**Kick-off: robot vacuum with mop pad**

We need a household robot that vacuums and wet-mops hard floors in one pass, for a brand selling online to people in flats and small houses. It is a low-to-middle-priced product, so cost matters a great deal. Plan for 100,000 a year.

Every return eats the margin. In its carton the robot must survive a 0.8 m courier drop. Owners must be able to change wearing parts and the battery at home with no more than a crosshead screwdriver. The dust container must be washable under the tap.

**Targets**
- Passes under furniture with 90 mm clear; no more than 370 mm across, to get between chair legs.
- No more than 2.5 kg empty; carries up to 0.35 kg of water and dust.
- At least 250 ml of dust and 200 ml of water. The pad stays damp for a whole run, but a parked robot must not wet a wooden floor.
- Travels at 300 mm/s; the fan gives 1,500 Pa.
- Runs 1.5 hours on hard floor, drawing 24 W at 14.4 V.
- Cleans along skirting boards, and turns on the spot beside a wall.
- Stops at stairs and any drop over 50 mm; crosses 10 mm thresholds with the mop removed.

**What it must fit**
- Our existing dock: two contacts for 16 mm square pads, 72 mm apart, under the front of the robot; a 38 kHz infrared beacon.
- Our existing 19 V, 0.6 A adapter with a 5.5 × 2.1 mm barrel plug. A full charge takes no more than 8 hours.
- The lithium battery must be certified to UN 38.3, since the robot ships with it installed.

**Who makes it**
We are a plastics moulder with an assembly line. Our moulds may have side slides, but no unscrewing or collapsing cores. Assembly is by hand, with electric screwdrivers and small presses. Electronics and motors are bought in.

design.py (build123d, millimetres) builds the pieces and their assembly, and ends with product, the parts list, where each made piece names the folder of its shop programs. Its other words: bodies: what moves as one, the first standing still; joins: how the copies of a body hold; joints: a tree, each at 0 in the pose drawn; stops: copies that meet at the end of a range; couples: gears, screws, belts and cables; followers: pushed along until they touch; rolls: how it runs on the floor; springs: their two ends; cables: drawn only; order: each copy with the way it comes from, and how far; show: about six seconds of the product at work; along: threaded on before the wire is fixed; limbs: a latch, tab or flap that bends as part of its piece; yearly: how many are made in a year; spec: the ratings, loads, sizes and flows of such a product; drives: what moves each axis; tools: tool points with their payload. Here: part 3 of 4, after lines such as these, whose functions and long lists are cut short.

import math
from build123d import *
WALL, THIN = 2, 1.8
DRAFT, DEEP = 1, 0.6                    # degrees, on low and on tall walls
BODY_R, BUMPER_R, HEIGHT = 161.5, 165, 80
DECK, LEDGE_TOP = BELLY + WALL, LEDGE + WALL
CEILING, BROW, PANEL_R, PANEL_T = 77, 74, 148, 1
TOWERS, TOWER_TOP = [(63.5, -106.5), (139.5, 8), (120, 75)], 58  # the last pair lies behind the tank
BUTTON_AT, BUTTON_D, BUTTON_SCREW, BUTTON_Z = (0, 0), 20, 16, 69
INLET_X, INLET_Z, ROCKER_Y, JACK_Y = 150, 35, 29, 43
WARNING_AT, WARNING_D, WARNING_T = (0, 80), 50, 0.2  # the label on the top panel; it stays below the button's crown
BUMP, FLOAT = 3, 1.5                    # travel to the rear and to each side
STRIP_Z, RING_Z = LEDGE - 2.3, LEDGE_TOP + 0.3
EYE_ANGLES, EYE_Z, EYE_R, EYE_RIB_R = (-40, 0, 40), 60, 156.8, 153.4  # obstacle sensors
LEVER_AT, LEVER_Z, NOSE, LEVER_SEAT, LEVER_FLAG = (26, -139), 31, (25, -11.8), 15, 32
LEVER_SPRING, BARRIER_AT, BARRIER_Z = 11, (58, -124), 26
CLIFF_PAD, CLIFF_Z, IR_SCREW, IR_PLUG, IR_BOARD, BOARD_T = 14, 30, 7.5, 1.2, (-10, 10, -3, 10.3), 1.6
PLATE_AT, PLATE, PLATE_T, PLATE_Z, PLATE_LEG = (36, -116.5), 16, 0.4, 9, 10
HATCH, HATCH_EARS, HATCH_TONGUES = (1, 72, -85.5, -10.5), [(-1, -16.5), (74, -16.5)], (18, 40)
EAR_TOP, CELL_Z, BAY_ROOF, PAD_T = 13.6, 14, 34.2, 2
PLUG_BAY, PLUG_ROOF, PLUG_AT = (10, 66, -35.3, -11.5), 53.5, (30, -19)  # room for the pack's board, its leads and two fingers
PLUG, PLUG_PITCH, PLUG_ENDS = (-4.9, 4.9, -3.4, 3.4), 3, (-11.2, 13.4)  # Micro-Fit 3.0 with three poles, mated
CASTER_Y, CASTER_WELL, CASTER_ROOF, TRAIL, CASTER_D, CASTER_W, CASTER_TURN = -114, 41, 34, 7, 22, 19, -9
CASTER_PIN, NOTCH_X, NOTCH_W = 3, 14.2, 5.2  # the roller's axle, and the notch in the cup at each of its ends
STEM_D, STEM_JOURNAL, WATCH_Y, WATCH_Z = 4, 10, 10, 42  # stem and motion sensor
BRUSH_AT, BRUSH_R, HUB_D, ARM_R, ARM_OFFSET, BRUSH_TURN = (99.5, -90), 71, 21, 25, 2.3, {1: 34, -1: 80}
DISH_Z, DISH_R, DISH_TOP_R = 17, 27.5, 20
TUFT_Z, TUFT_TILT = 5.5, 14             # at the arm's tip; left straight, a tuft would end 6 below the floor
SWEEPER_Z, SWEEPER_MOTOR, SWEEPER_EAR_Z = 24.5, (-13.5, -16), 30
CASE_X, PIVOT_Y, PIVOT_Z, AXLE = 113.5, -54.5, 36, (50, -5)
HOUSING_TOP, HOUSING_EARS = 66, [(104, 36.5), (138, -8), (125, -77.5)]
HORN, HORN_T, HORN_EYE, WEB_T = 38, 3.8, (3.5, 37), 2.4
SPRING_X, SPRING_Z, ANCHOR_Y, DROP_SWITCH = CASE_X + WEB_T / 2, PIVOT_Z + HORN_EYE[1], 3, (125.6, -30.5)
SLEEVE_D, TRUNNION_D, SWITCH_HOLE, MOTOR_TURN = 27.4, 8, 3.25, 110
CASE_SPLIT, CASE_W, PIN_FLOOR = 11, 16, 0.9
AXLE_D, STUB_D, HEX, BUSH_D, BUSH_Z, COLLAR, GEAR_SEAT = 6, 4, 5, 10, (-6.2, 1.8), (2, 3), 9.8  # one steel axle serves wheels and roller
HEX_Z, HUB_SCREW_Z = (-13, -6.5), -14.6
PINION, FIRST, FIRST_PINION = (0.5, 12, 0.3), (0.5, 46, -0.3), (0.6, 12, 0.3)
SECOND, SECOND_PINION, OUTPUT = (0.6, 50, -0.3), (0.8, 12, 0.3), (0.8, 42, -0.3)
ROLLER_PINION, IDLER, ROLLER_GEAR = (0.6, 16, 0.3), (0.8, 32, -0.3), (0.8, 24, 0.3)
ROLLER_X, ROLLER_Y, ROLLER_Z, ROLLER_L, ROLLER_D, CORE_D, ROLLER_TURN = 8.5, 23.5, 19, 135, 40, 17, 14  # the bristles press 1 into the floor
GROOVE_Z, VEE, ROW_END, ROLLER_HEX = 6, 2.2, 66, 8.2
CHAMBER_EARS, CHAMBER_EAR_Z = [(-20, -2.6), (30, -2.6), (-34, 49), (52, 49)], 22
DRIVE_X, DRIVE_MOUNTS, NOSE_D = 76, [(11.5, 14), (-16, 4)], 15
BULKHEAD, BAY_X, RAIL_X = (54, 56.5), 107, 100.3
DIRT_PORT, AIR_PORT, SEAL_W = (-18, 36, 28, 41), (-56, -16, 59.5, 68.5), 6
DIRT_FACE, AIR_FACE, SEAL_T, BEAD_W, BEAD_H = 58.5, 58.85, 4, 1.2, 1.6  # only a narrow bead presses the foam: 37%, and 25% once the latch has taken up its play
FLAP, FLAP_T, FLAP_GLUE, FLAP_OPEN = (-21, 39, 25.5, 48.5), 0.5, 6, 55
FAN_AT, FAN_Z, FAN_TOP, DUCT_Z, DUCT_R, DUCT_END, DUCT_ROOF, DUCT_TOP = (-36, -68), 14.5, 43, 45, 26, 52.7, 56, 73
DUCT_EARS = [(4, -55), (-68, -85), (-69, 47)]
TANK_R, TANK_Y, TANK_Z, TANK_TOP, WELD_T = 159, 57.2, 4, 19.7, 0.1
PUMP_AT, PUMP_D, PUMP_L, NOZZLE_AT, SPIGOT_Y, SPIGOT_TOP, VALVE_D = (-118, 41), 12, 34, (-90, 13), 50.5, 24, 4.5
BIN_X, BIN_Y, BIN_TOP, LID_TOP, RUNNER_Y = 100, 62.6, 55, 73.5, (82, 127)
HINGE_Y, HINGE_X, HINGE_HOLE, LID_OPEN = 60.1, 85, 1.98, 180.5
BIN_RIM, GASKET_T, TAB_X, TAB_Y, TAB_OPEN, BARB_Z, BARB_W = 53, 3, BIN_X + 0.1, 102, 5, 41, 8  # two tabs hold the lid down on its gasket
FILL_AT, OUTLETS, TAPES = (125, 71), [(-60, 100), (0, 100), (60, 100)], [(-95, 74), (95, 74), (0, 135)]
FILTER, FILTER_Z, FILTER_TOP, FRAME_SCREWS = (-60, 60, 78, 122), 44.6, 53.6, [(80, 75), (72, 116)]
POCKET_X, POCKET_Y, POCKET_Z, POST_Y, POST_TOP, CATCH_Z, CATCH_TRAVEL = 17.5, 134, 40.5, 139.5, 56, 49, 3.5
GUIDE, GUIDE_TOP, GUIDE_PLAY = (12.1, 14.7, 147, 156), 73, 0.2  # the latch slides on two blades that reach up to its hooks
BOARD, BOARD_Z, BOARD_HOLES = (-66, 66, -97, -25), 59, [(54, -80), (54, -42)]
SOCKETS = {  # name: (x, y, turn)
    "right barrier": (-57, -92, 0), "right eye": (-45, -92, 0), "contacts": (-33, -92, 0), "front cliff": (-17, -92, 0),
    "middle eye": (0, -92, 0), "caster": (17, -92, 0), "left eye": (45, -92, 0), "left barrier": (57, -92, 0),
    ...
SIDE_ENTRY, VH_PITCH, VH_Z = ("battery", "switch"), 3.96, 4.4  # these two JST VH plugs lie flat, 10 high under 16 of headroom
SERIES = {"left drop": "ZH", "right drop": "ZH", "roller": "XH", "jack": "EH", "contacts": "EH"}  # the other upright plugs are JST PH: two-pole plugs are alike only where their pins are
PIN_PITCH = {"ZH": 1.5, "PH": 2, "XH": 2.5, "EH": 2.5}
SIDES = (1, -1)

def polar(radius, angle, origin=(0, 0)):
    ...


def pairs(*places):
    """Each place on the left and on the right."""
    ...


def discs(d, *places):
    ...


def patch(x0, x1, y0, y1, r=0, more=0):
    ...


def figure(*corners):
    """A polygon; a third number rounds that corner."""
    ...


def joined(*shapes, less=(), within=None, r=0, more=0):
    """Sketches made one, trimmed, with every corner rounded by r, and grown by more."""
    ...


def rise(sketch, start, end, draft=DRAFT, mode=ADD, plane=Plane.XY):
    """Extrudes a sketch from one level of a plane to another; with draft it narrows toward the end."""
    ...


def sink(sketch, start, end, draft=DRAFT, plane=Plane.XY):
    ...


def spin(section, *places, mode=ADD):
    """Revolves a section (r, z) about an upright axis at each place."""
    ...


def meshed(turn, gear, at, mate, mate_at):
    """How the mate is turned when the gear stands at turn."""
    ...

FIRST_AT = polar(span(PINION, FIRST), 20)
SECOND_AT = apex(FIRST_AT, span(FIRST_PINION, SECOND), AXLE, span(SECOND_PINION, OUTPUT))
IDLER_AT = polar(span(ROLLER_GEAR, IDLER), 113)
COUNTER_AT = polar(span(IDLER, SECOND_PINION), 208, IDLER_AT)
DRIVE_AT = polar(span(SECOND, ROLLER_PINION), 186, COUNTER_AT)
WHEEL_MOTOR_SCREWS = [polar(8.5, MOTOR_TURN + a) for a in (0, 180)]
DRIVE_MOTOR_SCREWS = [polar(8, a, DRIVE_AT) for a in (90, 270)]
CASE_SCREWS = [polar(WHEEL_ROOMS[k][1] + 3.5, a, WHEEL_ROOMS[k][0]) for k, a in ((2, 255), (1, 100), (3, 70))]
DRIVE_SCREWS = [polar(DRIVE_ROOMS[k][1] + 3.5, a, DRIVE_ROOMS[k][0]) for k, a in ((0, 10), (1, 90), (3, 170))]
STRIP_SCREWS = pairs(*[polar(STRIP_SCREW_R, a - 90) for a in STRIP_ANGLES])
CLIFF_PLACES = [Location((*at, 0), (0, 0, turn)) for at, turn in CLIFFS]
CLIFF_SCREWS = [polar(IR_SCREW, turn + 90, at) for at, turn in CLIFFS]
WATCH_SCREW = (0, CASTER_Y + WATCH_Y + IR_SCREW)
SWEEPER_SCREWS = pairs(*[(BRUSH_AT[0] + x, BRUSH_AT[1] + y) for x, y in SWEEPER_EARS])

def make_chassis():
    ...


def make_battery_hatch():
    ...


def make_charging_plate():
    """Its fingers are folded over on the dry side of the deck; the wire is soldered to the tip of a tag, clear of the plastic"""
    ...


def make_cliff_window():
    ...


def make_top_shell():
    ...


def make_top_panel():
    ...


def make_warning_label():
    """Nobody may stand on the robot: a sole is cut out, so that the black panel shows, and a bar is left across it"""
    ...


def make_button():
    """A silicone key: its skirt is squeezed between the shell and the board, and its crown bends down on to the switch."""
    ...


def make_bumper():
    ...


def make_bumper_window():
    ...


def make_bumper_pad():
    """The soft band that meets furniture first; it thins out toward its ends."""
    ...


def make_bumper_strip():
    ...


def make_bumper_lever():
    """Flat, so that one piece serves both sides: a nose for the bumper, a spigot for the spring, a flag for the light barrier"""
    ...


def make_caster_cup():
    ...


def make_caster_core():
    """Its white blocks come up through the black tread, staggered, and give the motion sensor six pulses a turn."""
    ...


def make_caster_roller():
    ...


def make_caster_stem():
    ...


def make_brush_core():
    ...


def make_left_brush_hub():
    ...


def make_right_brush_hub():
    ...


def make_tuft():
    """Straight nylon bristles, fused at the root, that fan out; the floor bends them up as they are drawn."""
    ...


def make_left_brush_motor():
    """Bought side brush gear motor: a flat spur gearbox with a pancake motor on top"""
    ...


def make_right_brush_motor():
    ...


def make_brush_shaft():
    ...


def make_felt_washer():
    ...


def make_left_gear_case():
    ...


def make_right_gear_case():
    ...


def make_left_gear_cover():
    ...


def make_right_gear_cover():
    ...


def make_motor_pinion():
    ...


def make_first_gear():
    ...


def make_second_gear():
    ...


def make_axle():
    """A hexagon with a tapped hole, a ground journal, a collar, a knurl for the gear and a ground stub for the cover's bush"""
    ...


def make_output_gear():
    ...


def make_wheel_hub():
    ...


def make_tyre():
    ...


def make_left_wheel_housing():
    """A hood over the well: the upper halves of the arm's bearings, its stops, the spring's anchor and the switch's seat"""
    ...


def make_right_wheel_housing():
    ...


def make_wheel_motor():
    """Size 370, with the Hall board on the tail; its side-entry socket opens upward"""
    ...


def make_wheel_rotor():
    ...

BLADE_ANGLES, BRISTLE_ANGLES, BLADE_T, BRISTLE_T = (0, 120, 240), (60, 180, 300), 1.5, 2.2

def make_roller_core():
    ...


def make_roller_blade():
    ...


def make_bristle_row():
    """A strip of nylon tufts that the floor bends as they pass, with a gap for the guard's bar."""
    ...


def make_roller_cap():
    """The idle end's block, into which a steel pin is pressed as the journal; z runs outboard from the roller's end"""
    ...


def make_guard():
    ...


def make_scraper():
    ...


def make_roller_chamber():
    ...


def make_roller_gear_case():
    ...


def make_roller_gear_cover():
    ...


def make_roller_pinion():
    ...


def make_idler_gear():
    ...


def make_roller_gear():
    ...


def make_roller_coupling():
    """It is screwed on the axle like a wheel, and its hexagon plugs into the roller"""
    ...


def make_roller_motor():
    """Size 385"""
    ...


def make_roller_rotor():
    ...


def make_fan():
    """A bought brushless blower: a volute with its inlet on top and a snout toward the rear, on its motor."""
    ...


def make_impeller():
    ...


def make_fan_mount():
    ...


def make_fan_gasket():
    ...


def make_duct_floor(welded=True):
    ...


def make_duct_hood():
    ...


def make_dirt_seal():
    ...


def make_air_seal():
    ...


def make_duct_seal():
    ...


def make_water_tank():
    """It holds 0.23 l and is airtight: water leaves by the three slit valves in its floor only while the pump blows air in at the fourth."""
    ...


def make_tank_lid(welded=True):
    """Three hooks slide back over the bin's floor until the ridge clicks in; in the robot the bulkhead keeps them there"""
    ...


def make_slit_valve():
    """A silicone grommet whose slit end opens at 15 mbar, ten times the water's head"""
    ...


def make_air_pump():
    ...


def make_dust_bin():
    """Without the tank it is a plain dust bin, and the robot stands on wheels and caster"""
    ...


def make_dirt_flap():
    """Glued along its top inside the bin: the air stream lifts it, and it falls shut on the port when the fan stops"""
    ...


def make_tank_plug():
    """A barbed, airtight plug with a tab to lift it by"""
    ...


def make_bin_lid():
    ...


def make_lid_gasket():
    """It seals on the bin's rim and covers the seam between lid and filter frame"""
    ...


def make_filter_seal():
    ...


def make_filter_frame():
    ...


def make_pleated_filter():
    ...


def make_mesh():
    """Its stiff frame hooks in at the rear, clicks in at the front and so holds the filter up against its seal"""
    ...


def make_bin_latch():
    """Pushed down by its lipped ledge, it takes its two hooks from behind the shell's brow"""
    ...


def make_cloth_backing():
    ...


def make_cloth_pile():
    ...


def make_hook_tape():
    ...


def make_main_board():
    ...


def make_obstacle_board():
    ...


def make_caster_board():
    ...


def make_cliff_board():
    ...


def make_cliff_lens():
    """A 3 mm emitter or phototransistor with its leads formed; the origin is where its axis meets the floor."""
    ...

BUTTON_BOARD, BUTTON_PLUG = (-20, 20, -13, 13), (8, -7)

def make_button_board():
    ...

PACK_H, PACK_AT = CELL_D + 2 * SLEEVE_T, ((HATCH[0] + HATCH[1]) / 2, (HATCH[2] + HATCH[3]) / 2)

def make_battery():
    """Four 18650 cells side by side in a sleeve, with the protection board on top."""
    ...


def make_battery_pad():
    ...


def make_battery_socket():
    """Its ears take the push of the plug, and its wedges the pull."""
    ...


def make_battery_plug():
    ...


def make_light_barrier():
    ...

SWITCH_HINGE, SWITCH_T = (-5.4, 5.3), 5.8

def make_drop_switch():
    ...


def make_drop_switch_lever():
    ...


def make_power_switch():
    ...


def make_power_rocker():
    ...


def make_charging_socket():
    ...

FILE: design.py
# ================================================================ springs and standard parts
def sleeve(bore, outside, length):
    with BuildPart() as tube:
        rise(joined(discs(outside), less=[discs(bore)]), 0, length, 0)
    return tube.part


# The wheel springs push each tyre down into a dip. On a level floor the arm stays on its stop, also with the tank off, so the roller keeps to the floor and backing off doesn't unload the tyre.
SPRING_ENDS = [(SPRING_X, PIVOT_Y + HORN_EYE[0] + 0.1, SPRING_Z), (SPRING_X, ANCHOR_Y - 0.1, SPRING_Z)]
WHEEL_SPRING = (0.6, 6, math.dist(*SPRING_ENDS))  # wire, outside diameter, fitted length
BUMPER_SPRING, LATCH_SPRING = (0.4, 5.5, LEVER_SPRING), (0.6, 9, CATCH_Z - POCKET_Z)


def coil(wire, outside, length):
    return sleeve(outside - 2 * wire, outside, length)


def make_wheel_spring():
    return coil(*WHEEL_SPRING)


def make_bumper_spring():
    return coil(*BUMPER_SPRING)


def make_latch_spring():
    return coil(*LATCH_SPRING)


def make_pin(d, length):
    with BuildPart() as pin:
        rise(discs(d), 0, length, 0)
        chamfer(pin.edges().filter_by(GeomType.CIRCLE), d / 10)
    return pin.part


def make_screw(d, length, head, high, point=0.8):
    """A pan head with a cross recess."""
    with BuildPart() as screw:
        spin(figure((0, -length), (d / 2 - d * point / 2, -length), (d / 2, d * point - length), (d / 2, 0), (head / 2, 0), (head / 2, high, high / 2), (0, high)))
        sink(joined(patch(-d / 2, d / 2, -d / 9, d / 9), patch(-d / 9, d / 9, -d / 2, d / 2)), high * 0.4, high, 0)
    return screw.part


def make_e_clip():
    with BuildPart() as clip:
        rise(joined(discs(7), less=[discs(3.2), figure((-1.35, 0), (1.35, 0), (1.35, 1.5), (2, 4), (-2, 4), (-1.35, 1.5))]), 0, 0.6, 0)
    return clip.part


# ================================================================ places
UP, DOWN = Location((0, 0, 0)), Location((0, 0, 0), (180, 0, 0))  # a screw's head is up, or down


def screws(places, z, way=UP):
    return [Location((x, y, z)) * way for x, y in places]


def outboard(side, x, y, z):
    """A frame whose z runs outboard along x, and whose y is up."""
    return Location(Plane((side * x, y, z), x_dir=(0, side, 0), z_dir=(side, 0, 0)))


def in_arm(side, at=(0, 0), z=0, turn=90):
    return outboard(side, CASE_X, PIVOT_Y, PIVOT_Z) * Location((side * at[0], at[1], z), (0, 0, 90 + side * (turn - 90)))


def in_drive(at=(0, 0), z=0, turn=180):
    return outboard(-1, DRIVE_X, ROLLER_Y, ROLLER_Z) * Location((-at[0], at[1], z), (0, 0, 180 - turn))


def arm(side):
    return outboard(side, CASE_X, PIVOT_Y, PIVOT_Z)


def brush(side):
    return Location((side * BRUSH_AT[0], BRUSH_AT[1], 0), (0, 0, BRUSH_TURN[side] - 90 * (1 - side)))


def tufts(side):
    return [brush(side) * Location((0, 0, 0), (0, 0, a + 90 * (1 - side))) * Location((0, side * ARM_OFFSET, TUFT_Z)) for a in (0, 120, 240)]


def lever(side):
    return Location((side * LEVER_AT[0], LEVER_AT[1], LEVER_Z), (0, 90 - 90 * side, 0))


def drop_switch(side):
    x, y = DROP_SWITCH
    return Location((x, y, HOUSING_TOP), (0, 0, 180)) if side > 0 else Location((-x, y, HOUSING_TOP + SWITCH_T), (180, 0, 0))


def blades():
    slope = math.degrees(math.atan2(2 * VEE, ROW_END))
    half = lambda side: Location((0, -VEE, -GROOVE_Z), (0, 0, 90 - side * (90 - slope))) * Location((2.7, 0, 0), (-90, 0, 0))
    return [ROLLER * Location((0, 0, 0), (a, 0, 0)) * half(side) for a in BLADE_ANGLES for side in SIDES]


def facing_rear(x, y, z):
    return Location((x, y, z), (-90, 0, 0))


def at_port(port, y):
    return facing_rear((port[0] + port[1]) / 2, y, (port[2] + port[3]) / 2)


SECOND_TURN = meshed(0, OUTPUT, AXLE, SECOND_PINION, SECOND_AT)
FIRST_TURN = meshed(SECOND_TURN, SECOND, SECOND_AT, FIRST_PINION, FIRST_AT)
PINION_TURN = meshed(FIRST_TURN, FIRST, FIRST_AT, PINION, (0, 0))
IDLER_TURN = meshed(ROLLER_TURN, ROLLER_GEAR, (0, 0), IDLER, IDLER_AT)
COUNTER_TURN = meshed(IDLER_TURN, IDLER, IDLER_AT, SECOND_PINION, COUNTER_AT)
DRIVE_TURN = meshed(COUNTER_TURN, SECOND, COUNTER_AT, ROLLER_PINION, DRIVE_AT)
HERE = Location((0, 0, 0))
ROLLER = Location((ROLLER_X, ROLLER_Y, ROLLER_Z), (ROLLER_TURN, 0, 0))
ROLLER_END = outboard(1, ROLLER_X + ROLLER_L / 2, ROLLER_Y, ROLLER_Z)
CASTER = Location((0, CASTER_Y, 0), (0, 0, CASTER_TURN))
CASTER_AXLE = CASTER * Location((0, TRAIL, CASTER_D / 2), (0, 90, 0))
EYES = [Location((0, 0, 0), (0, 0, a)) * Location(Plane((0, -EYE_R, EYE_Z), x_dir=(-1, 0, 0), z_dir=(0, 1, 0))) for a in EYE_ANGLES]
CLIFF_BOARDS, WATCH_BOARD = [Location((0, 0, CLIFF_Z)) * place for place in CLIFF_PLACES], Location((0, CASTER_Y + WATCH_Y, WATCH_Z))
LENSES = [place * Location((0, 0, 0), (0, 0, turn)) for turn in (180, 0) for place in CLIFF_PLACES]  # the emitters, then the receivers
VALVES = [*screws(OUTLETS, TANK_Z), Location((NOZZLE_AT[0], TANK_Y + 0.08, NOZZLE_AT[1]), (-90 + DRAFT, 0, 0))]
FLAP_Z = (FLAP[2] + FLAP[3]) / 2
FLAP_PLACE = Location(((FLAP[0] + FLAP[1]) / 2, BIN_Y + 1.9 + (BIN_RIM - FLAP_Z) * math.tan(math.radians(DEEP)), FLAP_Z), (DEEP - 90, 0, 0))
ROCKER = Location(Plane((INLET_X, ROCKER_Y, INLET_Z), x_dir=(0, 0, 1), z_dir=(1, 0, 0)))
SEAT_X = LEVER_AT[0] + LEVER_SEAT

if __name__ == "__main__":
    big, flanged = make_screw(2.9, 9.5, 5.5, 2.4), make_screw(2.6, 6, 8, 2)
    small, slim = make_screw(2.2, 6.5, 4.2, 1.8), make_screw(2.2, 9.5, 4.2, 1.8)

    gear_pin, outer_bush, second_gear = make_pin(2, 14), sleeve(STUB_D, 8, 4), make_second_gear()
    axle, axle_bush, axle_screw, lens = make_axle(), sleeve(AXLE_D, BUSH_D, BUSH_Z[1] - BUSH_Z[0]), make_screw(3, 6, 5.6, 2.4, 0.12), make_cliff_lens()
    core, tuft = make_brush_core(), make_tuft()

    def each(piece, places):
        return [place * piece for place in places]

    assembly = Compound(children=[
        HERE * make_chassis(),  # Chassis-1
        HERE * make_top_shell(),  # Top shell-1
        Location((0, 0, HEIGHT - PANEL_T)) * make_top_panel(),  # Top panel-1
        Location((*WARNING_AT, HEIGHT)) * make_warning_label(),  # Warning label-1
        *each(big, screws(pairs(*TOWERS), TOWER_TOP - WALL, DOWN)),  # Shell screw
        Location((*BUTTON_AT, 0)) * make_button(),  # Button-1
        Location((*BUTTON_AT, BUTTON_Z)) * make_button_board(),  # Button board-1
        *each(small, screws(pairs((BUTTON_SCREW, BUTTON_AT[1])), BUTTON_Z, DOWN)),  # Button screw
        HERE * make_bumper(),  # Bumper-1
        HERE * make_bumper_window(),  # Bumper window-1
        HERE * make_bumper_pad(),  # Bumper pad-1
        HERE * make_bumper_strip(),  # Bumper strip-1
        *each(small, screws(STRIP_SCREWS, STRIP_Z + 0.8, DOWN)),  # Strip screw
        *each(make_obstacle_board(), EYES),  # Obstacle board
        *each(make_bumper_lever(), map(lever, SIDES)),  # Bumper lever
        *each(flanged, screws(pairs(LEVER_AT), LEVER_Z + 3.2)),  # Lever screw
        *each(make_bumper_spring(), [facing_rear(side * SEAT_X, LEVER_AT[1] + 2, LEVER_Z) for side in SIDES]),  # Bumper spring
        *each(make_light_barrier(), screws(pairs(BARRIER_AT), BARRIER_Z)),  # Light barrier
        *each(small, screws(pairs(BARRIER_AT), BARRIER_Z + 2)),  # Barrier screw
        *each(make_cliff_window(), [Location((0, 0, CLIFF_PAD + 0.2)) * place for place in CLIFF_PLACES]),  # Cliff window
        *each(make_cliff_board(), CLIFF_BOARDS),  # Cliff board
        *each(lens, LENSES[:3]),  # Cliff emitter
        *each(lens, LENSES[3:]),  # Cliff receiver
        WATCH_BOARD * make_caster_board(),  # Caster board-1
        *each(small, screws(CLIFF_SCREWS, CLIFF_Z + BOARD_T) + screws([WATCH_SCREW], WATCH_Z + BOARD_T)),  # Sensor screw
        *each(make_charging_plate(), screws(pairs(PLATE_AT), PLATE_Z)),  # Charging plate
        Location((*PACK_AT, CELL_Z)) * make_battery(),  # Battery-1
        Location((*PACK_AT, BAY_ROOF - PAD_T)) * make_battery_pad(),  # Battery pad-1
        Location((*PLUG_AT, PLUG_ROOF)) * make_battery_socket(),  # Battery socket-1
        Location((*PLUG_AT, PLUG_ROOF)) * make_battery_plug(),  # Battery plug-1
        HERE * make_battery_hatch(),  # Battery hatch-1
        Location((*HATCH_EARS[0], DECK)) * DOWN * small,  # Black hatch screw-1
        Location((*HATCH_EARS[1], DECK)) * DOWN * small,  # Hatch screw-1
        Location((0, 0, BOARD_Z)) * make_main_board(),  # Main board-1
        *each(big, screws(pairs(*BOARD_HOLES), BOARD_Z + BOARD_T)),  # Board screw
        ROCKER * make_power_switch(),  # Power switch-1
        ROCKER * make_power_rocker(),  # Power rocker-1
        outboard(1, INLET_X, JACK_Y, INLET_Z) * make_charging_socket(),  # Charging socket-1
        CASTER * make_caster_cup(),  # Caster cup-1
        CASTER * Location((0, 0, CASTER_ROOF)) * make_caster_stem(),  # Caster stem-1
        CASTER * Location((0, 0, CASTER_ROOF + STEM_JOURNAL + 0.22)) * make_e_clip(),  # Caster clip-1
        CASTER_AXLE * Location((0, 0, -14)) * make_pin(CASTER_PIN, 28),  # Caster axle-1
        CASTER_AXLE * make_caster_core(),  # Caster core-1
        CASTER_AXLE * make_caster_roller(),  # Caster roller-1
        Location((*BRUSH_AT, 0)) * make_left_brush_motor(),  # Left brush motor-1
        Location((-BRUSH_AT[0], BRUSH_AT[1], 0)) * make_right_brush_motor(),  # Right brush motor-1
        brush(1) * make_brush_shaft(),  # Left brush shaft-1
        brush(-1) * make_brush_shaft(),  # Right brush shaft-1
        *each(small, screws(SWEEPER_SCREWS, SWEEPER_EAR_Z + WALL)),  # Brush motor screw
        *each(make_felt_washer(), screws(pairs(BRUSH_AT), DISH_Z + WALL)),  # Felt washer
        brush(1) * core,  # Left brush core-1
        brush(-1) * Location((0, 0, 0), (0, 0, 180)) * core,  # Right brush core-1
        brush(1) * make_left_brush_hub(),  # Left brush hub-1
        brush(-1) * make_right_brush_hub(),  # Right brush hub-1
        *each(tuft, tufts(1) + tufts(-1)),  # Tuft
        *each(small, screws(pairs(BRUSH_AT), 8.8, DOWN)),  # Brush screw
        arm(1) * make_left_gear_case(),  # Left gear case-1
        arm(-1) * make_right_gear_case(),  # Right gear case-1
        arm(1) * make_left_gear_cover(),  # Left gear cover-1
        arm(-1) * make_right_gear_cover(),  # Right gear cover-1
        *each(slim, [in_arm(side, at, CASE_SPLIT + 2.5) for side in SIDES for at in CASE_SCREWS]),  # Case screw
        *each(make_wheel_motor(), [in_arm(side, turn=MOTOR_TURN) for side in SIDES]),  # Wheel motor
        *each(make_wheel_rotor(), map(in_arm, SIDES)),  # Wheel rotor
        *each(make_screw(3, 5, 5.6, 2.4, 0.12), [in_arm(side, at, THIN) for side in SIDES for at in WHEEL_MOTOR_SCREWS]),  # Motor screw
        *each(make_motor_pinion(), [in_arm(side, turn=PINION_TURN) for side in SIDES]),  # Motor pinion
        *each(make_first_gear(), [in_arm(side, FIRST_AT, turn=FIRST_TURN) for side in SIDES]),  # First gear
        *each(second_gear, [in_arm(side, SECOND_AT, turn=SECOND_TURN) for side in SIDES] + [in_drive(COUNTER_AT, turn=COUNTER_TURN)]),  # Second gear
        *each(make_output_gear(), [in_arm(side, AXLE, turn=0) for side in SIDES]),  # Output gear
        *each(gear_pin, [in_arm(side, at, PIN_FLOOR) for side in SIDES for at in (FIRST_AT, SECOND_AT)] + [in_drive(at, PIN_FLOOR) for at in (IDLER_AT, COUNTER_AT)]),  # Gear pin
        *each(axle, [in_arm(side, AXLE, turn=0) for side in SIDES] + [in_drive(turn=ROLLER_TURN)]),  # Axle
        *each(axle_bush, [in_arm(side, AXLE, BUSH_Z[0]) for side in SIDES] + [in_drive(z=BUSH_Z[0])]),  # Axle bush
        *each(outer_bush, [in_arm(side, AXLE, 10) for side in SIDES] + [in_drive(z=10)]),  # Cover bush
        *each(make_wheel_hub(), [in_arm(side, AXLE, turn=0) for side in SIDES]),  # Wheel hub
        *each(make_tyre(), [in_arm(side, AXLE, turn=0) for side in SIDES]),  # Tyre
        *each(axle_screw, [in_arm(side, AXLE, HUB_SCREW_Z) * DOWN for side in SIDES] + [in_drive(z=HUB_SCREW_Z) * DOWN]),  # Axle screw
        HERE * make_left_wheel_housing(),  # Left wheel housing-1
        HERE * make_right_wheel_housing(),  # Right wheel housing-1
        *each(big, screws(pairs(*HOUSING_EARS), PIVOT_Z + WALL)),  # Housing screw
        *each(make_wheel_spring(), [facing_rear(side * SPRING_ENDS[0][0], *SPRING_ENDS[0][1:]) for side in SIDES]),  # Wheel spring
        *each(make_drop_switch(), map(drop_switch, SIDES)),  # Drop switch
        *each(make_drop_switch_lever(), map(drop_switch, SIDES)),  # Drop switch lever
        *each(make_screw(1.8, 10, 3.4, 1.3), screws(pairs((DROP_SWITCH[0] - SWITCH_HOLE, DROP_SWITCH[1])), HOUSING_TOP + SWITCH_T)),  # Switch screw
        HERE * make_roller_chamber(),  # Roller chamber-1
        *each(big, screws(CHAMBER_EARS, CHAMBER_EAR_Z + WALL)),  # Chamber screw
        in_drive() * make_roller_gear_case(),  # Roller gear case-1
        in_drive() * make_roller_gear_cover(),  # Roller gear cover-1
        *each(big, [in_drive(at, THIN) for at in DRIVE_MOUNTS]),  # Drive screw
        *each(slim, [in_drive(at, CASE_SPLIT + 2.5) for at in DRIVE_SCREWS]),  # Drive case screw
        in_drive(DRIVE_AT, turn=90) * make_roller_motor(),  # Roller motor-1
        *each(make_screw(2.5, 5, 5, 2.1, 0.12), [in_drive(at, THIN) for at in DRIVE_MOTOR_SCREWS]),  # Drive motor screw
        in_drive(DRIVE_AT) * make_roller_rotor(),  # Roller rotor-1
        in_drive(DRIVE_AT, turn=DRIVE_TURN) * make_roller_pinion(),  # Roller pinion-1
        in_drive(IDLER_AT, turn=IDLER_TURN) * make_idler_gear(),  # Idler gear-1
        in_drive(turn=ROLLER_TURN) * make_roller_gear(),  # Roller gear-1
        in_drive(turn=ROLLER_TURN) * make_roller_coupling(),  # Roller coupling-1
        ROLLER * make_roller_core(),  # Roller core-1
        *each(make_roller_blade(), blades()),  # Roller blade
        *each(make_bristle_row(), [ROLLER * Location((0, 0, 0), (a, 0, 0)) for a in BRISTLE_ANGLES]),  # Bristle row
        ROLLER_END * Location((0, 0, -5)) * sleeve(5.03, 9, 5),  # Roller bush-1
        ROLLER_END * Location((0, 0, -5)) * make_pin(5, 12),  # Roller pin-1
        ROLLER_END * make_roller_cap(),  # Roller cap-1
        HERE * make_guard(),  # Guard-1
        HERE * make_scraper(),  # Scraper-1
        Location((*FAN_AT, 0)) * make_fan(),  # Fan-1
        Location((*FAN_AT, 0)) * make_impeller(),  # Impeller-1
        Location((*FAN_AT, 0)) * make_fan_mount(),  # Fan mount-1
        Location((*FAN_AT, FAN_TOP)) * make_fan_gasket(),  # Fan gasket-1
        HERE * make_duct_floor(),  # Duct floor-1
        HERE * make_duct_hood(),  # Duct hood-1
        *each(big, screws(DUCT_EARS, DUCT_Z + THIN)),  # Duct screw
        at_port(DIRT_PORT, DIRT_FACE) * make_dirt_seal(),  # Dirt seal-1
        at_port(AIR_PORT, AIR_FACE) * make_air_seal(),  # Air seal-1
        at_port(AIR_PORT, DUCT_END - 0.35) * make_duct_seal(),  # Duct seal-1
        HERE * make_dust_bin(),  # Dust bin-1
        FLAP_PLACE * make_dirt_flap(),  # Dirt flap-1
        HERE * make_water_tank(),  # Water tank-1
        HERE * make_tank_lid(),  # Tank lid-1
        Location((*FILL_AT, TANK_TOP)) * make_tank_plug(),  # Tank plug-1
        *each(make_slit_valve(), VALVES),  # Slit valve
        Location((*PUMP_AT, DECK)) * make_air_pump(),  # Air pump-1
        *each(make_hook_tape(), screws(TAPES, TANK_Z - 1)),  # Hook tape
        Location((0, 0, 1)) * make_cloth_backing(),  # Cloth backing-1
        HERE * make_cloth_pile(),  # Cloth pile-1
        HERE * make_bin_lid(),  # Bin lid-1
        *each(make_pin(2, 16), [outboard(side, HINGE_X - 8, HINGE_Y, BIN_TOP) for side in SIDES]),  # Hinge pin
        HERE * make_filter_frame(),  # Filter frame-1
        *each(small, screws(pairs(*FRAME_SCREWS), BIN_TOP, DOWN)),  # Frame screw
        Location((0, 0, BIN_TOP - GASKET_T)) * make_lid_gasket(),  # Lid gasket-1
        Location((0, 0, BIN_TOP - 2)) * make_filter_seal(),  # Filter seal-1
        HERE * make_pleated_filter(),  # Pleated filter-1
        HERE * make_mesh(),  # Mesh-1
        HERE * make_bin_latch(),  # Bin latch-1
        Location((0, POST_Y, POCKET_Z)) * make_latch_spring(),  # Latch spring-1
        Location((0, POST_Y, POST_TOP)) * flanged,  # Latch screw-1
    ])


# ================================================================ product
def copies(name, *numbers):
    """Copies of a piece; with one number, the first so many."""
    return [f"{name}-{n}" for n in (range(1, numbers[0] + 1) if len(numbers) == 1 else numbers)]


def made(name, material, finish, folder=None, **more):
    return {name: {"folder": (folder or name).lower().replace(" ", "_"), "material": material, "finish": finish, **more}}


def bought(names, what, **more):
    return {name: {"bought": what, **more} for name in names.split(", ")}


def put(names, way=(0, 0, 1), travel=70, **more):
    return {"put": names if isinstance(names, list) else [n if n[0] == "@" or n[-1].isdigit() else n + "-1" for n in names.split(", ")], "from": list(way), "travel": travel, **more}


def group(name, first, *steps):
    return {"group": name, "steps": [{"put": [first]}, *steps]}


def hinge(name, on, at, axis, **more):
    return {"name": name, "type": "hinge", "on": on, "moves": name, "at": list(at), "axis": list(axis), **more}


def slide(name, on, at, axis, **more):
    return {**hinge(name, on, at, axis, **more), "type": "slide"}


def mesh(follower, driver, follower_gear, driver_gear, between):
    return {"follows": follower, "drive": driver, "ratio": -driver_gear[1] / follower_gear[1], "between": between}


def tapped(d, pitch, apart):
    return [{"male": False, "d": d, "pitch": pitch, "from": [side * apart / 2, 0, 0], "to": [side * apart / 2, 0, -4]} for side in SIDES]


POWER, SENSOR, BARRIER = ("red", "black"), ("red", "yellow", "blue", "black"), ("red", "white", "black")
WHEEL_WIRES, EYE_WIRES, PACK_WIRES = ("orange", "white", "red", "black", "yellow", "brown"), ("red", "yellow", "blue", "green", "white", "black"), ("black", "white", "red")


def leads(d, colours, socket, pitch, *way, end="frame", first=None):
    """Wires side by side from a socket of the main board along the way. They end on a row of terminals, pitch apart, on the body named."""
    x, y, turn = SOCKETS[socket]
    pin_pitch = PIN_PITCH[SERIES.get(socket, "PH")]
    start, out, row = ((x, y + 3, BOARD_Z + BOARD_T + VH_Z), (0, 1, 0), (VH_PITCH, 0)) if socket in SIDE_ENTRY else ((x, y, BOARD_Z + BOARD_T), (0, 0, 1), polar(pin_pitch, turn))
    points = [Vector(p) for p in (start, *way)]
    ways = [w.normalized() for w in (Vector(out), *[(c - b).normalized() + (b - a).normalized() for a, b, c in zip(points, points[1:], points[2:])], points[-1] - points[-2])]
    steps = [Vector(row)]
    for ahead in ways[1:-1]:
        steps.append((steps[-1] - ahead * steps[-1].dot(ahead)).normalized() * (d + 0.1))
    steps.append(Vector(pitch))
    first = (1 - len(colours)) / 2 if first is None else first  # the first wire's pin, counted from the socket's middle
    return [{"d": d, "finish": colour + " plastic",
             "through": [[end if p is points[-1] else "frame", list(p + step * (first + k)), list(w)] for p, step, w in zip(points, steps, ways)]}
            for k, colour in enumerate(colours)]


def to_sensor(socket, place, *way, end="frame", wires=SENSOR):
    """The wires to the plug of an infrared board."""
    plug, across_plug = ((place * Location((x, IR_PLUG, BOARD_T))).position for x in (0, 1))
    return leads(0.8, wires, socket, across_plug - plug, *way, plug, end=end)


BLACK, WHITE, GREY, SMOKE, YELLOW = "#232326 plastic", "#f2f2f0 plastic", "#55565a plastic", "#7f98a8 plastic", "#f5a623 plastic"
BELOW, REAR, FRONT, LEFT, RIGHT = (0, 0, -1), (0, 1, 0), (0, -1, 0), (1, 0, 0), (-1, 0, 0)
X_AXIS, Z_AXIS = (1, 0, 0), (0, 0, 1)
HANDS = [(1, "left", 1), (-1, "right", 2)]  # side, its name, the number of its copies
SWITCH_NAME, ROCKER_NAME = "lever microswitch 12.8 x 6.5, 30 V 1 A", "mini rocker switch 15 x 10.5, snap-in, 24 V 6 A"
WHEEL_MOTOR, ROLLER_MOTOR = "brushed DC motor 370 with Hall encoder and knurled shaft, 12 V 3 W, 6000 rpm", "small brushed DC motor 385 with knurled shaft, 12 V, 9500 rpm"
BRUSH_MOTOR, BLOWER = "side brush gear motor, {} hand, 12 V 1.5 W, 50:1, 150 rpm", "brushless DC motor with blower fan 60 mm, 14.4 V 15 W, 15000 rpm, 1500 Pa"
BUSH = {"material": "sintered bronze SINT-A50, oil-soaked", "finish": "bronze, brass-coloured"}

pieces = {
    **made("Chassis", "ABS", BLACK), **made("Top shell", "ABS", WHITE), **made("Top panel", "PC", "#15151a plastic"), **made("Warning label", "PC", YELLOW), **made("Button", "silicone", "#c8c8cc rubber"),
    **made("Bumper", "ABS", BLACK), **made("Bumper window", "PC", "#1c0d12 plastic"), **made("Bumper strip", "ABS", "#2e2e30 plastic"),
    **made("Bumper pad", "rubber", "#262626 rubber"), **made("Bumper lever", "acetal (POM)", BLACK), **made("Bumper spring", "stainless steel 304", "stainless steel"),
    **made("Cliff window", "PC", "#6a6a74 plastic"), **made("Charging plate", "steel DC01", "nickel", set=True), **made("Battery hatch", "ABS", BLACK),
    **made("Main board", "FR4", "green"), **made("Button board", "FR4", "green"),
    **made("Cliff board", "FR4", "green"), **made("Obstacle board", "FR4", "green"), **made("Caster board", "FR4", "green"), **made("Battery pad", "foam", "black foam"),
    **made("Caster cup", "acetal (POM)", BLACK), **made("Caster core", "PA6", WHITE), **made("Caster roller", "TPU", BLACK), **made("Caster stem", "cold-heading steel C10C", "zinc steel"),
    **made("Left brush core", "ABS", WHITE, "Brush core"), **made("Right brush core", "ABS", YELLOW, "Brush core"), **made("Felt washer", "felt", "grey felt"),
    **made("Motor pinion", "acetal (POM)", WHITE), **made("First gear", "PA6", "#e8e2c8 plastic"), **made("Second gear", "acetal (POM)", WHITE),
    **made("Output gear", "PA6", "#e8e2c8 plastic"), **made("Wheel hub", "ABS", BLACK), **made("Tyre", "TPU", "#1e1e1e rubber"), **made("Wheel spring", "spring steel", "blackened steel"),
    **made("Axle", "stainless steel 420", "stainless steel"), **made("Roller coupling", "acetal (POM)", WHITE),
    **made("Roller chamber", "ABS", BLACK), **made("Roller gear case", "ABS", BLACK), **made("Roller gear cover", "ABS", BLACK),
    **made("Roller pinion", "PA6", "#e8e2c8 plastic"), **made("Idler gear", "PA6", "#e8e2c8 plastic"), **made("Roller gear", "acetal (POM)", WHITE),
    **made("Roller core", "ABS", BLACK), **made("Roller blade", "rubber", "#2c2c2c rubber"), **made("Roller cap", "acetal (POM)", GREY),
    **made("Guard", "ABS", "#28282a plastic"), **made("Scraper", "silicone", "#e6dccd rubber"),
    **made("Fan mount", "rubber", "black rubber"), **made("Fan gasket", "foam", "black foam"), **made("Duct floor", "ABS", GREY, set=True), **made("Duct hood", "ABS", GREY),
    **{k: v for name in ("Dirt seal", "Air seal", "Duct seal", "Lid gasket", "Filter seal") for k, v in made(name, "foam", "black foam").items()},  # soft open-cell polyurethane, 10 kPa at 40%
    **made("Dust bin", "ABS", "#20282d plastic"), **made("Dirt flap", "rubber EPDM", "black rubber"),
    **made("Water tank", "ABS", "#1d3440 plastic"), **made("Tank lid", "ABS", "#1d3440 plastic", set=True), **made("Tank plug", "silicone", "#4a90c8 rubber"),
    **made("Cloth backing", "fabric", "#93c2e8 fabric"), **made("Cloth pile", "fabric", "#9cc8ea fabric"), **made("Bin lid", "ABS", SMOKE), **made("Filter frame", "ABS", "#4a90c8 plastic"),
    **made("Bin latch", "acetal (POM)", BLACK), **made("Latch spring", "stainless steel 304", "stainless steel"),
    **bought("Shell screw, Housing screw, Chamber screw, Drive screw, Duct screw, Board screw", "TAPPING 2.9x9.5"),
    **bought("Strip screw, Hatch screw, Sensor screw, Barrier screw, Button screw, Brush motor screw, Brush screw, Frame screw", "TAPPING 2.2x6.5"),
    **bought("Black hatch screw", "TAPPING 2.2x6.5", finish="blackened steel"), **bought("Case screw, Drive case screw", "TAPPING 2.2x9.5"),
    **bought("Motor screw", "ISO7045 M3x5"), **bought("Drive motor screw", "ISO7045 M2.5x5"), **bought("Axle screw", "ISO7045 M3x6"),  # all with a thread-locking patch
    **bought("Lever screw, Latch screw", "washer-head tapping screw 2.6 x 6", material="stainless steel 304", finish="stainless steel", grams=0.7,
             threads=[{"male": True, "d": 2.6, "pitch": -1.1, "from": [0, 0, 0], "to": [0, 0, -6]}]),
    **bought("Switch screw", "pan-head tapping screw 1.8 x 10", material="stainless steel 304", finish="stainless steel", grams=0.2,
             threads=[{"male": True, "d": 1.8, "pitch": -0.8, "from": [0, 0, 0], "to": [0, 0, -10]}]),
    **bought("Gear pin", "ISO2338 2x14"), **bought("Caster axle", "ISO2338 3x28"), **bought("Roller pin", "ISO2338 5x12"), **bought("Caster clip", "DIN6799 3.2"),
    **bought("Hinge pin", "knurled hinge pin 2 x 16", material="stainless steel 304", finish="stainless steel", grams=0.4),
    **bought("Axle bush", "sintered bronze bush 6 x 10 x 8", grams=2.7, **BUSH), **bought("Cover bush", "sintered bronze bush 4 x 8 x 4", grams=1, **BUSH),
    **bought("Roller bush", "sintered bronze bush 5 x 9 x 5", grams=1.4, **BUSH),
    **bought("Wheel motor", WHEEL_MOTOR, material="steel", finish="zinc steel", grams=50, threads=tapped(3, 0.5, 17)), **bought("Wheel rotor", WHEEL_MOTOR, material="steel", finish="blackened steel", grams=3),
    **bought("Roller motor", ROLLER_MOTOR, material="steel", finish="zinc steel", grams=75, threads=tapped(2.5, 0.45, 16)), **bought("Roller rotor", ROLLER_MOTOR, material="steel", finish="steel", grams=0.5),
    **bought("Fan", BLOWER, material="PBT", finish=BLACK, grams=70), **bought("Impeller", BLOWER, material="PBT", finish=WHITE, grams=12),
    **bought("Battery", "lithium-ion battery pack, 4 cells 18650, 14.4 V 2600 mAh, with protection board and thermistor", material="lithium cells", finish="#1f55c4 plastic", grams=195),
    **bought("Battery socket", "connector Micro-Fit 3.0, panel socket, 3 poles, 8 A", material="pa66", finish=BLACK, grams=1),
    **bought("Battery plug", "connector Micro-Fit 3.0, latching plug, 3 poles, 8 A", material="pa66", finish=BLACK, grams=0.8),  # on the pack's leads
    **bought("Cliff emitter", "infrared emitter SFH 4350, 3 mm, 26 degrees, 1.5 V 20 mA", material="epoxy", finish="clear", grams=0.15),
    **bought("Cliff receiver", "phototransistor SFH 309 FA, 3 mm, 24 degrees, 3.3 V", material="epoxy", finish=BLACK, grams=0.15),
    **bought("Air pump", "micro diaphragm air pump 12 x 34, 12 V 1 W, 0.4 l/min", material="steel", finish="zinc steel", grams=12),
    **bought("Slit valve", "silicone slit valve for a 4.5 hole, opening at 15 mbar", material="silicone", finish="#e6e6e0 rubber", grams=0.05),
    **bought("Light barrier", "slotted infrared light barrier 3.3 V with leads", material="PC", finish=BLACK, grams=1),
    **bought("Drop switch", SWITCH_NAME, material="pbt", finish=BLACK, grams=0.5), **bought("Drop switch lever", SWITCH_NAME, material="stainless steel 301", finish="stainless steel", grams=0.1),
    **bought("Power switch", ROCKER_NAME, material="pa66", finish=BLACK, grams=1.4), **bought("Power rocker", ROCKER_NAME, material="pa66", finish=BLACK, grams=0.5),
    **bought("Charging socket", "DC barrel socket 5.5 x 2.1, snap-in, 24 V 1 A", material="pbt", finish=BLACK, grams=2),
    **bought("Tuft", "nylon bristle tuft 54 long", material="nylon", finish="#4a484c plastic", grams=0.4),
    **bought("Bristle row", "nylon bristle strip 132 x 13", material="nylon", finish="#111111 plastic", grams=2),
    **bought("Pleated filter", "pleated paper filter 120 x 44 x 7", material="paper", finish="white paper", grams=6),
    **bought("Mesh", "polyester mesh prefilter in a clip-in frame, 120 x 44", material="PP", finish="#d5d8dc plastic", grams=5),
    **bought("Hook tape", "hook-and-loop tape 50 x 20, both halves mated", material="nylon", finish="black fabric", grams=0.6)}  # the halves part when the cloth is washed

bodies = {
    "frame": ["Chassis-1"],
    "bumper": ["Bumper-1", "Bumper window-1", "Bumper pad-1", "Bumper strip-1", *copies("Strip screw", 8), *copies("Obstacle board", 3)],
    "caster": ["Caster cup-1", "Caster stem-1", "Caster clip-1", "Caster axle-1"], "caster roller": ["Caster roller-1", "Caster core-1"],
    "roller": ["Roller core-1", "Roller gear-1", "Axle-3", "Axle screw-3", "Roller coupling-1", "Roller bush-1", *copies("Roller blade", 6), *copies("Bristle row", 3)],
    "roller idler": ["Idler gear-1"], "roller countershaft": ["Second gear-3"], "roller rotor": ["Roller rotor-1", "Roller pinion-1"],
    "fan": ["Impeller-1"], "power switch": ["Power rocker-1"],
    "cassette": ["Dust bin-1", "Dirt flap-1", "Latch spring-1", "Latch screw-1", *copies("Hinge pin", 2),
                 "Water tank-1", "Tank lid-1", "Tank plug-1", *copies("Slit valve", 4), "Cloth backing-1", "Cloth pile-1", *copies("Hook tape", 3)],
    "bin lid": ["Bin lid-1", "Filter frame-1", "Lid gasket-1", "Filter seal-1", "Pleated filter-1", "Mesh-1", *copies("Frame screw", 4)], "bin latch": ["Bin latch-1"]}

joins = [
    ["Top panel-1", "Top shell-1", "glue"], ["Warning label-1", "Top panel-1", "glue"], ["Bumper window-1", "Bumper-1", "glue"], ["Bumper pad-1", "Bumper-1", "glue"], *[[c, "Bumper-1", "glue"] for c in copies("Obstacle board", 3)],
    *[[c, "Chassis-1", "glue"] for c in (*copies("Cliff window", 3), "Battery pad-1")], ["Battery plug-1", "Battery socket-1", "snap"], ["Air pump-1", "Chassis-1", "press"],
    *[[f"Cliff {name}-{n}", f"Cliff board-{n}", "solder"] for name in ("emitter", "receiver") for n in (1, 2, 3)],
    *[[c, "Chassis-1", "stake"] for c in copies("Charging plate", 2)],
    *[[c, "Chassis-1", "snap"] for c in ("Power switch-1", "Charging socket-1", "Battery socket-1", "Guard-1")], ["Scraper-1", "Guard-1", "snap"],
    ["Caster stem-1", "Caster cup-1", "press"], ["Caster axle-1", "Caster cup-1", "snap"], ["Caster roller-1", "Caster core-1", "overmould"],
    ["Gear pin-5", "Roller gear case-1", "press"], ["Gear pin-6", "Roller gear case-1", "press"], ["Axle bush-3", "Roller gear case-1", "press"],
    ["Roller gear-1", "Axle-3", "press"], ["Roller pin-1", "Roller cap-1", "press"],
    ["Cover bush-3", "Roller gear cover-1", "press"], ["Roller pinion-1", "Roller rotor-1", "press"], ["Roller bush-1", "Roller core-1", "press"],
    *[[c, "Roller core-1", "glue"] for c in copies("Roller blade", 6) + copies("Bristle row", 3)],
    ["Duct hood-1", "Duct floor-1", "weld"], ["Tank lid-1", "Water tank-1", "weld"],  # by ultrasound
    ["Fan gasket-1", "Fan-1", "glue"], ["Dirt seal-1", "Chassis-1", "glue"], ["Air seal-1", "Chassis-1", "glue"], ["Duct seal-1", "Duct hood-1", "glue"],
    ["Lid gasket-1", "Bin lid-1", "glue"], ["Lid gasket-1", "Filter frame-1", "glue"], ["Filter seal-1", "Filter frame-1", "glue"],
    ["Tank plug-1", "Tank lid-1", "snap"], *[[c, "Water tank-1", "snap"] for c in copies("Slit valve", 4)], ["Tank lid-1", "Dust bin-1", "snap"], ["Dirt flap-1", "Dust bin-1", "glue"],
    *[[c, "Water tank-1", "glue"] for c in copies("Hook tape", 3)], *[[c, "Cloth backing-1", "sew"] for c in (*copies("Hook tape", 3), "Cloth pile-1")],
    *[[c, "Dust bin-1", "press"] for c in copies("Hinge pin", 2)], ["Mesh-1", "Filter frame-1", "snap"]]

CASSETTE_OUT = 220  # clear of the robot, with room to open the lid

joints = [
    slide("bumper", "frame", (0, -BUMPER_R, RING_Z), REAR, range=[0, BUMP]),  # a slanting knock also moves it sideways, by FLOAT at most
    hinge("caster", "frame", (0, CASTER_Y, CASTER_ROOF + 5), Z_AXIS),
    hinge("caster roller", "caster", CASTER_AXLE.position, (*polar(1, CASTER_TURN), 0)),
    hinge("roller", "frame", in_drive(z=-8).position, X_AXIS), hinge("roller idler", "frame", in_drive(IDLER_AT, 5).position, X_AXIS),
    hinge("roller countershaft", "frame", in_drive(COUNTER_AT, 8).position, X_AXIS), hinge("roller rotor", "frame", in_drive(DRIVE_AT).position, X_AXIS),
    hinge("fan", "frame", (*FAN_AT, 25), Z_AXIS),
    hinge("power switch", "frame", (INLET_X + 0.75, ROCKER_Y, INLET_Z), FRONT, range=[0, 22], holds_by=["Power rocker-1", "Power switch-1"]),
    slide("cassette", "frame", (0, 98, LEDGE_TOP), REAR, range=[0, CASSETTE_OUT], comes_out=True, after={"bin latch": CATCH_TRAVEL}),
    slide("bin latch", "cassette", (0, (GUIDE[2] + GUIDE[3]) / 2, CATCH_Z + 10), BELOW, range=[0, CATCH_TRAVEL]),
    hinge("bin lid", "cassette", (0, HINGE_Y, BIN_TOP), X_AXIS, range=[0, LID_OPEN], holds_by=["Bin lid-1", "Dust bin-1"],
          after={"bin latch": CATCH_TRAVEL, "cassette": CASSETTE_OUT, "left tab": TAB_OPEN, "right tab": TAB_OPEN})]
limbs = [{"name": f"{hand} tab", "of": "Bin lid-1", "box": [[min(side * BIN_X, side * BAY_X), TAB_Y - BARB_W - 1, BARB_Z - 7], [max(side * BIN_X, side * BAY_X), TAB_Y + BARB_W + 1, BIN_TOP - 0.2]],
          "at": [side * (TAB_X + 0.8), TAB_Y, BIN_TOP], "axis": [0, -side, 0], "range": [0, TAB_OPEN], "after": {"bin latch": CATCH_TRAVEL, "cassette": CASSETTE_OUT}} for side, hand, _ in HANDS]
flap_root = FLAP_Z - FLAP[3] + FLAP_GLUE
limbs += [{"name": "dirt flap", "of": "Dirt flap-1", "box": [[-40, flap_root, -1], [40, 20, 2]], "at": list((FLAP_PLACE * Location((0, flap_root, FLAP_T / 2))).position), "axis": X_AXIS, "range": [0, FLAP_OPEN]}]
stops = [{"joint": "bumper", "at": at, "between": ["Bumper strip-1", "Chassis-1"]} for at in (0, BUMP)]
stops += [{"joint": "bin latch", "at": 0, "between": ["Bin latch-1", "Latch screw-1"]}, {"joint": "bin latch", "at": CATCH_TRAVEL, "between": ["Bin latch-1", "Dust bin-1"]},
          {"joint": "bin lid", "at": LID_OPEN, "between": ["Bin lid-1", "Dust bin-1"]}]
couples = [mesh("roller idler", "roller", IDLER, ROLLER_GEAR, ["Idler gear-1", "Roller gear-1"]),
           mesh("roller countershaft", "roller idler", SECOND_PINION, IDLER, ["Second gear-3", "Idler gear-1"]),
           mesh("roller rotor", "roller countershaft", ROLLER_PINION, SECOND, ["Roller pinion-1", "Second gear-3"])]
drives = [{"joint": "roller", "by": ["Roller motor-1", "Roller rotor-1"], "rated": 0.042, "peak": 0.085, "speed": 7800},  # the peak is where the controller trips, at 1.5 A
          {"joint": "fan", "by": ["Fan-1", "Impeller-1"], "rated": 0.006, "peak": 0.012, "speed": 90000}]
springs = [{"copy": "Latch spring-1", "from": ["cassette", [0, POST_Y, POCKET_Z]], "to": ["bin latch", [0, POST_Y, CATCH_Z]]}]
followers, modules, fitting, sweeping = [], [], [], []

# Rails, all from the 14.4 V pack through a slow 4 A fuse and the rocker switch.
#   The dock's plates or the socket bring 19 V 0.6 A to a CN3704, which charges at 0.5 A up to 16.8 V, ends on the taper current and stops if the pack's thermistor is hot or cold
#   VBAT 14.4 V, 1.7 A on a hard floor, 2.8 A on carpet, 5 A peak: two DRV8870 bridges (wheels, 1 A each) and five low-side MOSFETs
#     (roller 1.5 A, fan 1 A, side brushes 0.3 A each, air pump 0.1 A), pulsed so that the 12 V motors get 12 V; a shunt tells of a jammed roller or side brush,
#     and a 1.1 A resettable fuse cuts a stalled roller off without the controller. The pump runs 0.4 s a minute while the robot mops: 2.5 ml a minute, and none at rest
#   +5V 0.1 A from an LM78M05, fed by pack or charger, for the buzzer, and from it +3V3 0.1 A: microcontroller, gyroscope, Hall encoders, infrared boards, beacon receivers, light barriers, button
# Each harness below is named by its socket: the wheels' carry motor and encoder, the eyes' their reflex pair and beacon receivers; every other sensor has its own. There is no brake and no stop button.
# The leads to the button and the eyes lie in loops, so that they are plugged with the shell held 150 above its seat and the bumper 130 ahead of its own.
hose_top = ((PUMP_AT[0] + NOZZLE_AT[0]) / 2, (PUMP_AT[1] + SPIGOT_Y) / 2, DECK + PUMP_L + 20)
cables = [
    *leads(1.8, PACK_WIRES, "battery", (PLUG_PITCH, 0, 0), (19, -14, 63), (27, -3, 61.5), (30, 3, 67.5), (30, -3, 73.5), (30, -13, 74), (*PLUG_AT, 68.5), (*PLUG_AT, PLUG_ROOF + PLUG_ENDS[1])),
    *[{"d": 1.8, "finish": colour + " plastic",  # the pack's own leads, with a loop so that it can be lifted out before it is unplugged
       "through": [["frame", [PLUG_AT[0] + PLUG_PITCH * k, PLUG_AT[1], PLUG_ROOF + PLUG_ENDS[0]], BELOW],
                   *[["frame", [x, y + 2 * k, z], way] for x, y, z, way in ((38, -17, 35, LEFT), (45, -19, 43, Z_AXIS), (52, -24, 51, LEFT), (59, -28, 43, BELOW), (59, -28, CELL_Z + PACK_H + 3, BELOW))]]}
      for k, colour in enumerate(PACK_WIRES, -1)],
    *leads(1.8, ("orange", "red"), "switch", (0, 0, 5), (47, -12, 64), (70, 20, 55), (98, 45, 50), (114, 43, 44), (124, 31, 38.5), (INLET_X - 16.5, ROCKER_Y, INLET_Z + 2.5)),
    *leads(1.4, POWER, "jack", (0, -4.4, 0), (56, -22, 72), (76, 18, 60), (102, 48, 55), (122, 45, 37), (INLET_X - 16, JACK_Y, INLET_Z)),
    *leads(1.5, POWER, "roller", (0, 0, -18.2), (-10, -24, 72), (-4, -18, 60), (-4, -19, 42), (-16, -20.5, 29.3), in_drive(DRIVE_AT, -42.8).position),
    *leads(1.4, POWER, "fan", (0, 0, 3), (-44, -26, 71), (-62, -28, 66), (-69, -37, 46), (-65, -42, 27), (-56, -48, 24), (-48, -56, 24)),
    *leads(1, POWER, "pump", (0, 0, 3), (-55, -22, 72), (-72, 4, 64), (-88, 32, 46), (-98, 44, 30), (-105, 44, 26), (PUMP_AT[0] + PUMP_D / 2, PUMP_AT[1] + 1, 26)),
    {"d": 4.5, "finish": "#e6e6e0 rubber",  # silicone hose, pushed 5 over the pump's nozzle and the chassis' spigot
     "through": [["frame", [*PUMP_AT, DECK + PUMP_L + 5], Z_AXIS], ["frame", hose_top, [NOZZLE_AT[0] - PUMP_AT[0], SPIGOT_Y - PUMP_AT[1], 0]],
                 *[["frame", [NOZZLE_AT[0], SPIGOT_Y, z], BELOW] for z in (DECK + PUMP_L + 5, SPIGOT_TOP)]]},
    *leads(0.8, SENSOR, "button", (-1, 0, 0), (1.5, -24, 71), (0, -14, 60), (-1, 20, 55), (8, 44, 55), (32, 45, 55), (43, 26, 55), (34, 12, 55), (16, 10, 55), (8, 1, 56), (*BUTTON_PLUG, 62), (*BUTTON_PLUG, BUTTON_Z)),
    *to_sensor("front cliff", CLIFF_BOARDS[0], (-17, -99, 71), (-10, -128, 56), (0, -140.7, 42)),
    *to_sensor("caster", WATCH_BOARD, (15, -98, 70), (5, -103, 62), (0, -103, 52)),
    *to_sensor("middle eye", EYES[1], (1, -99, 72), (12, -109, 71), (36, -113, 69), (45, -126, 68), (30, -135, 68), (-8, -125, 68), (-33, -127, 67), (-32, -141, 64), (-8, -139, 62), (0, -147, EYE_Z + IR_PLUG),
               end="bumper", wires=EYE_WIRES)]
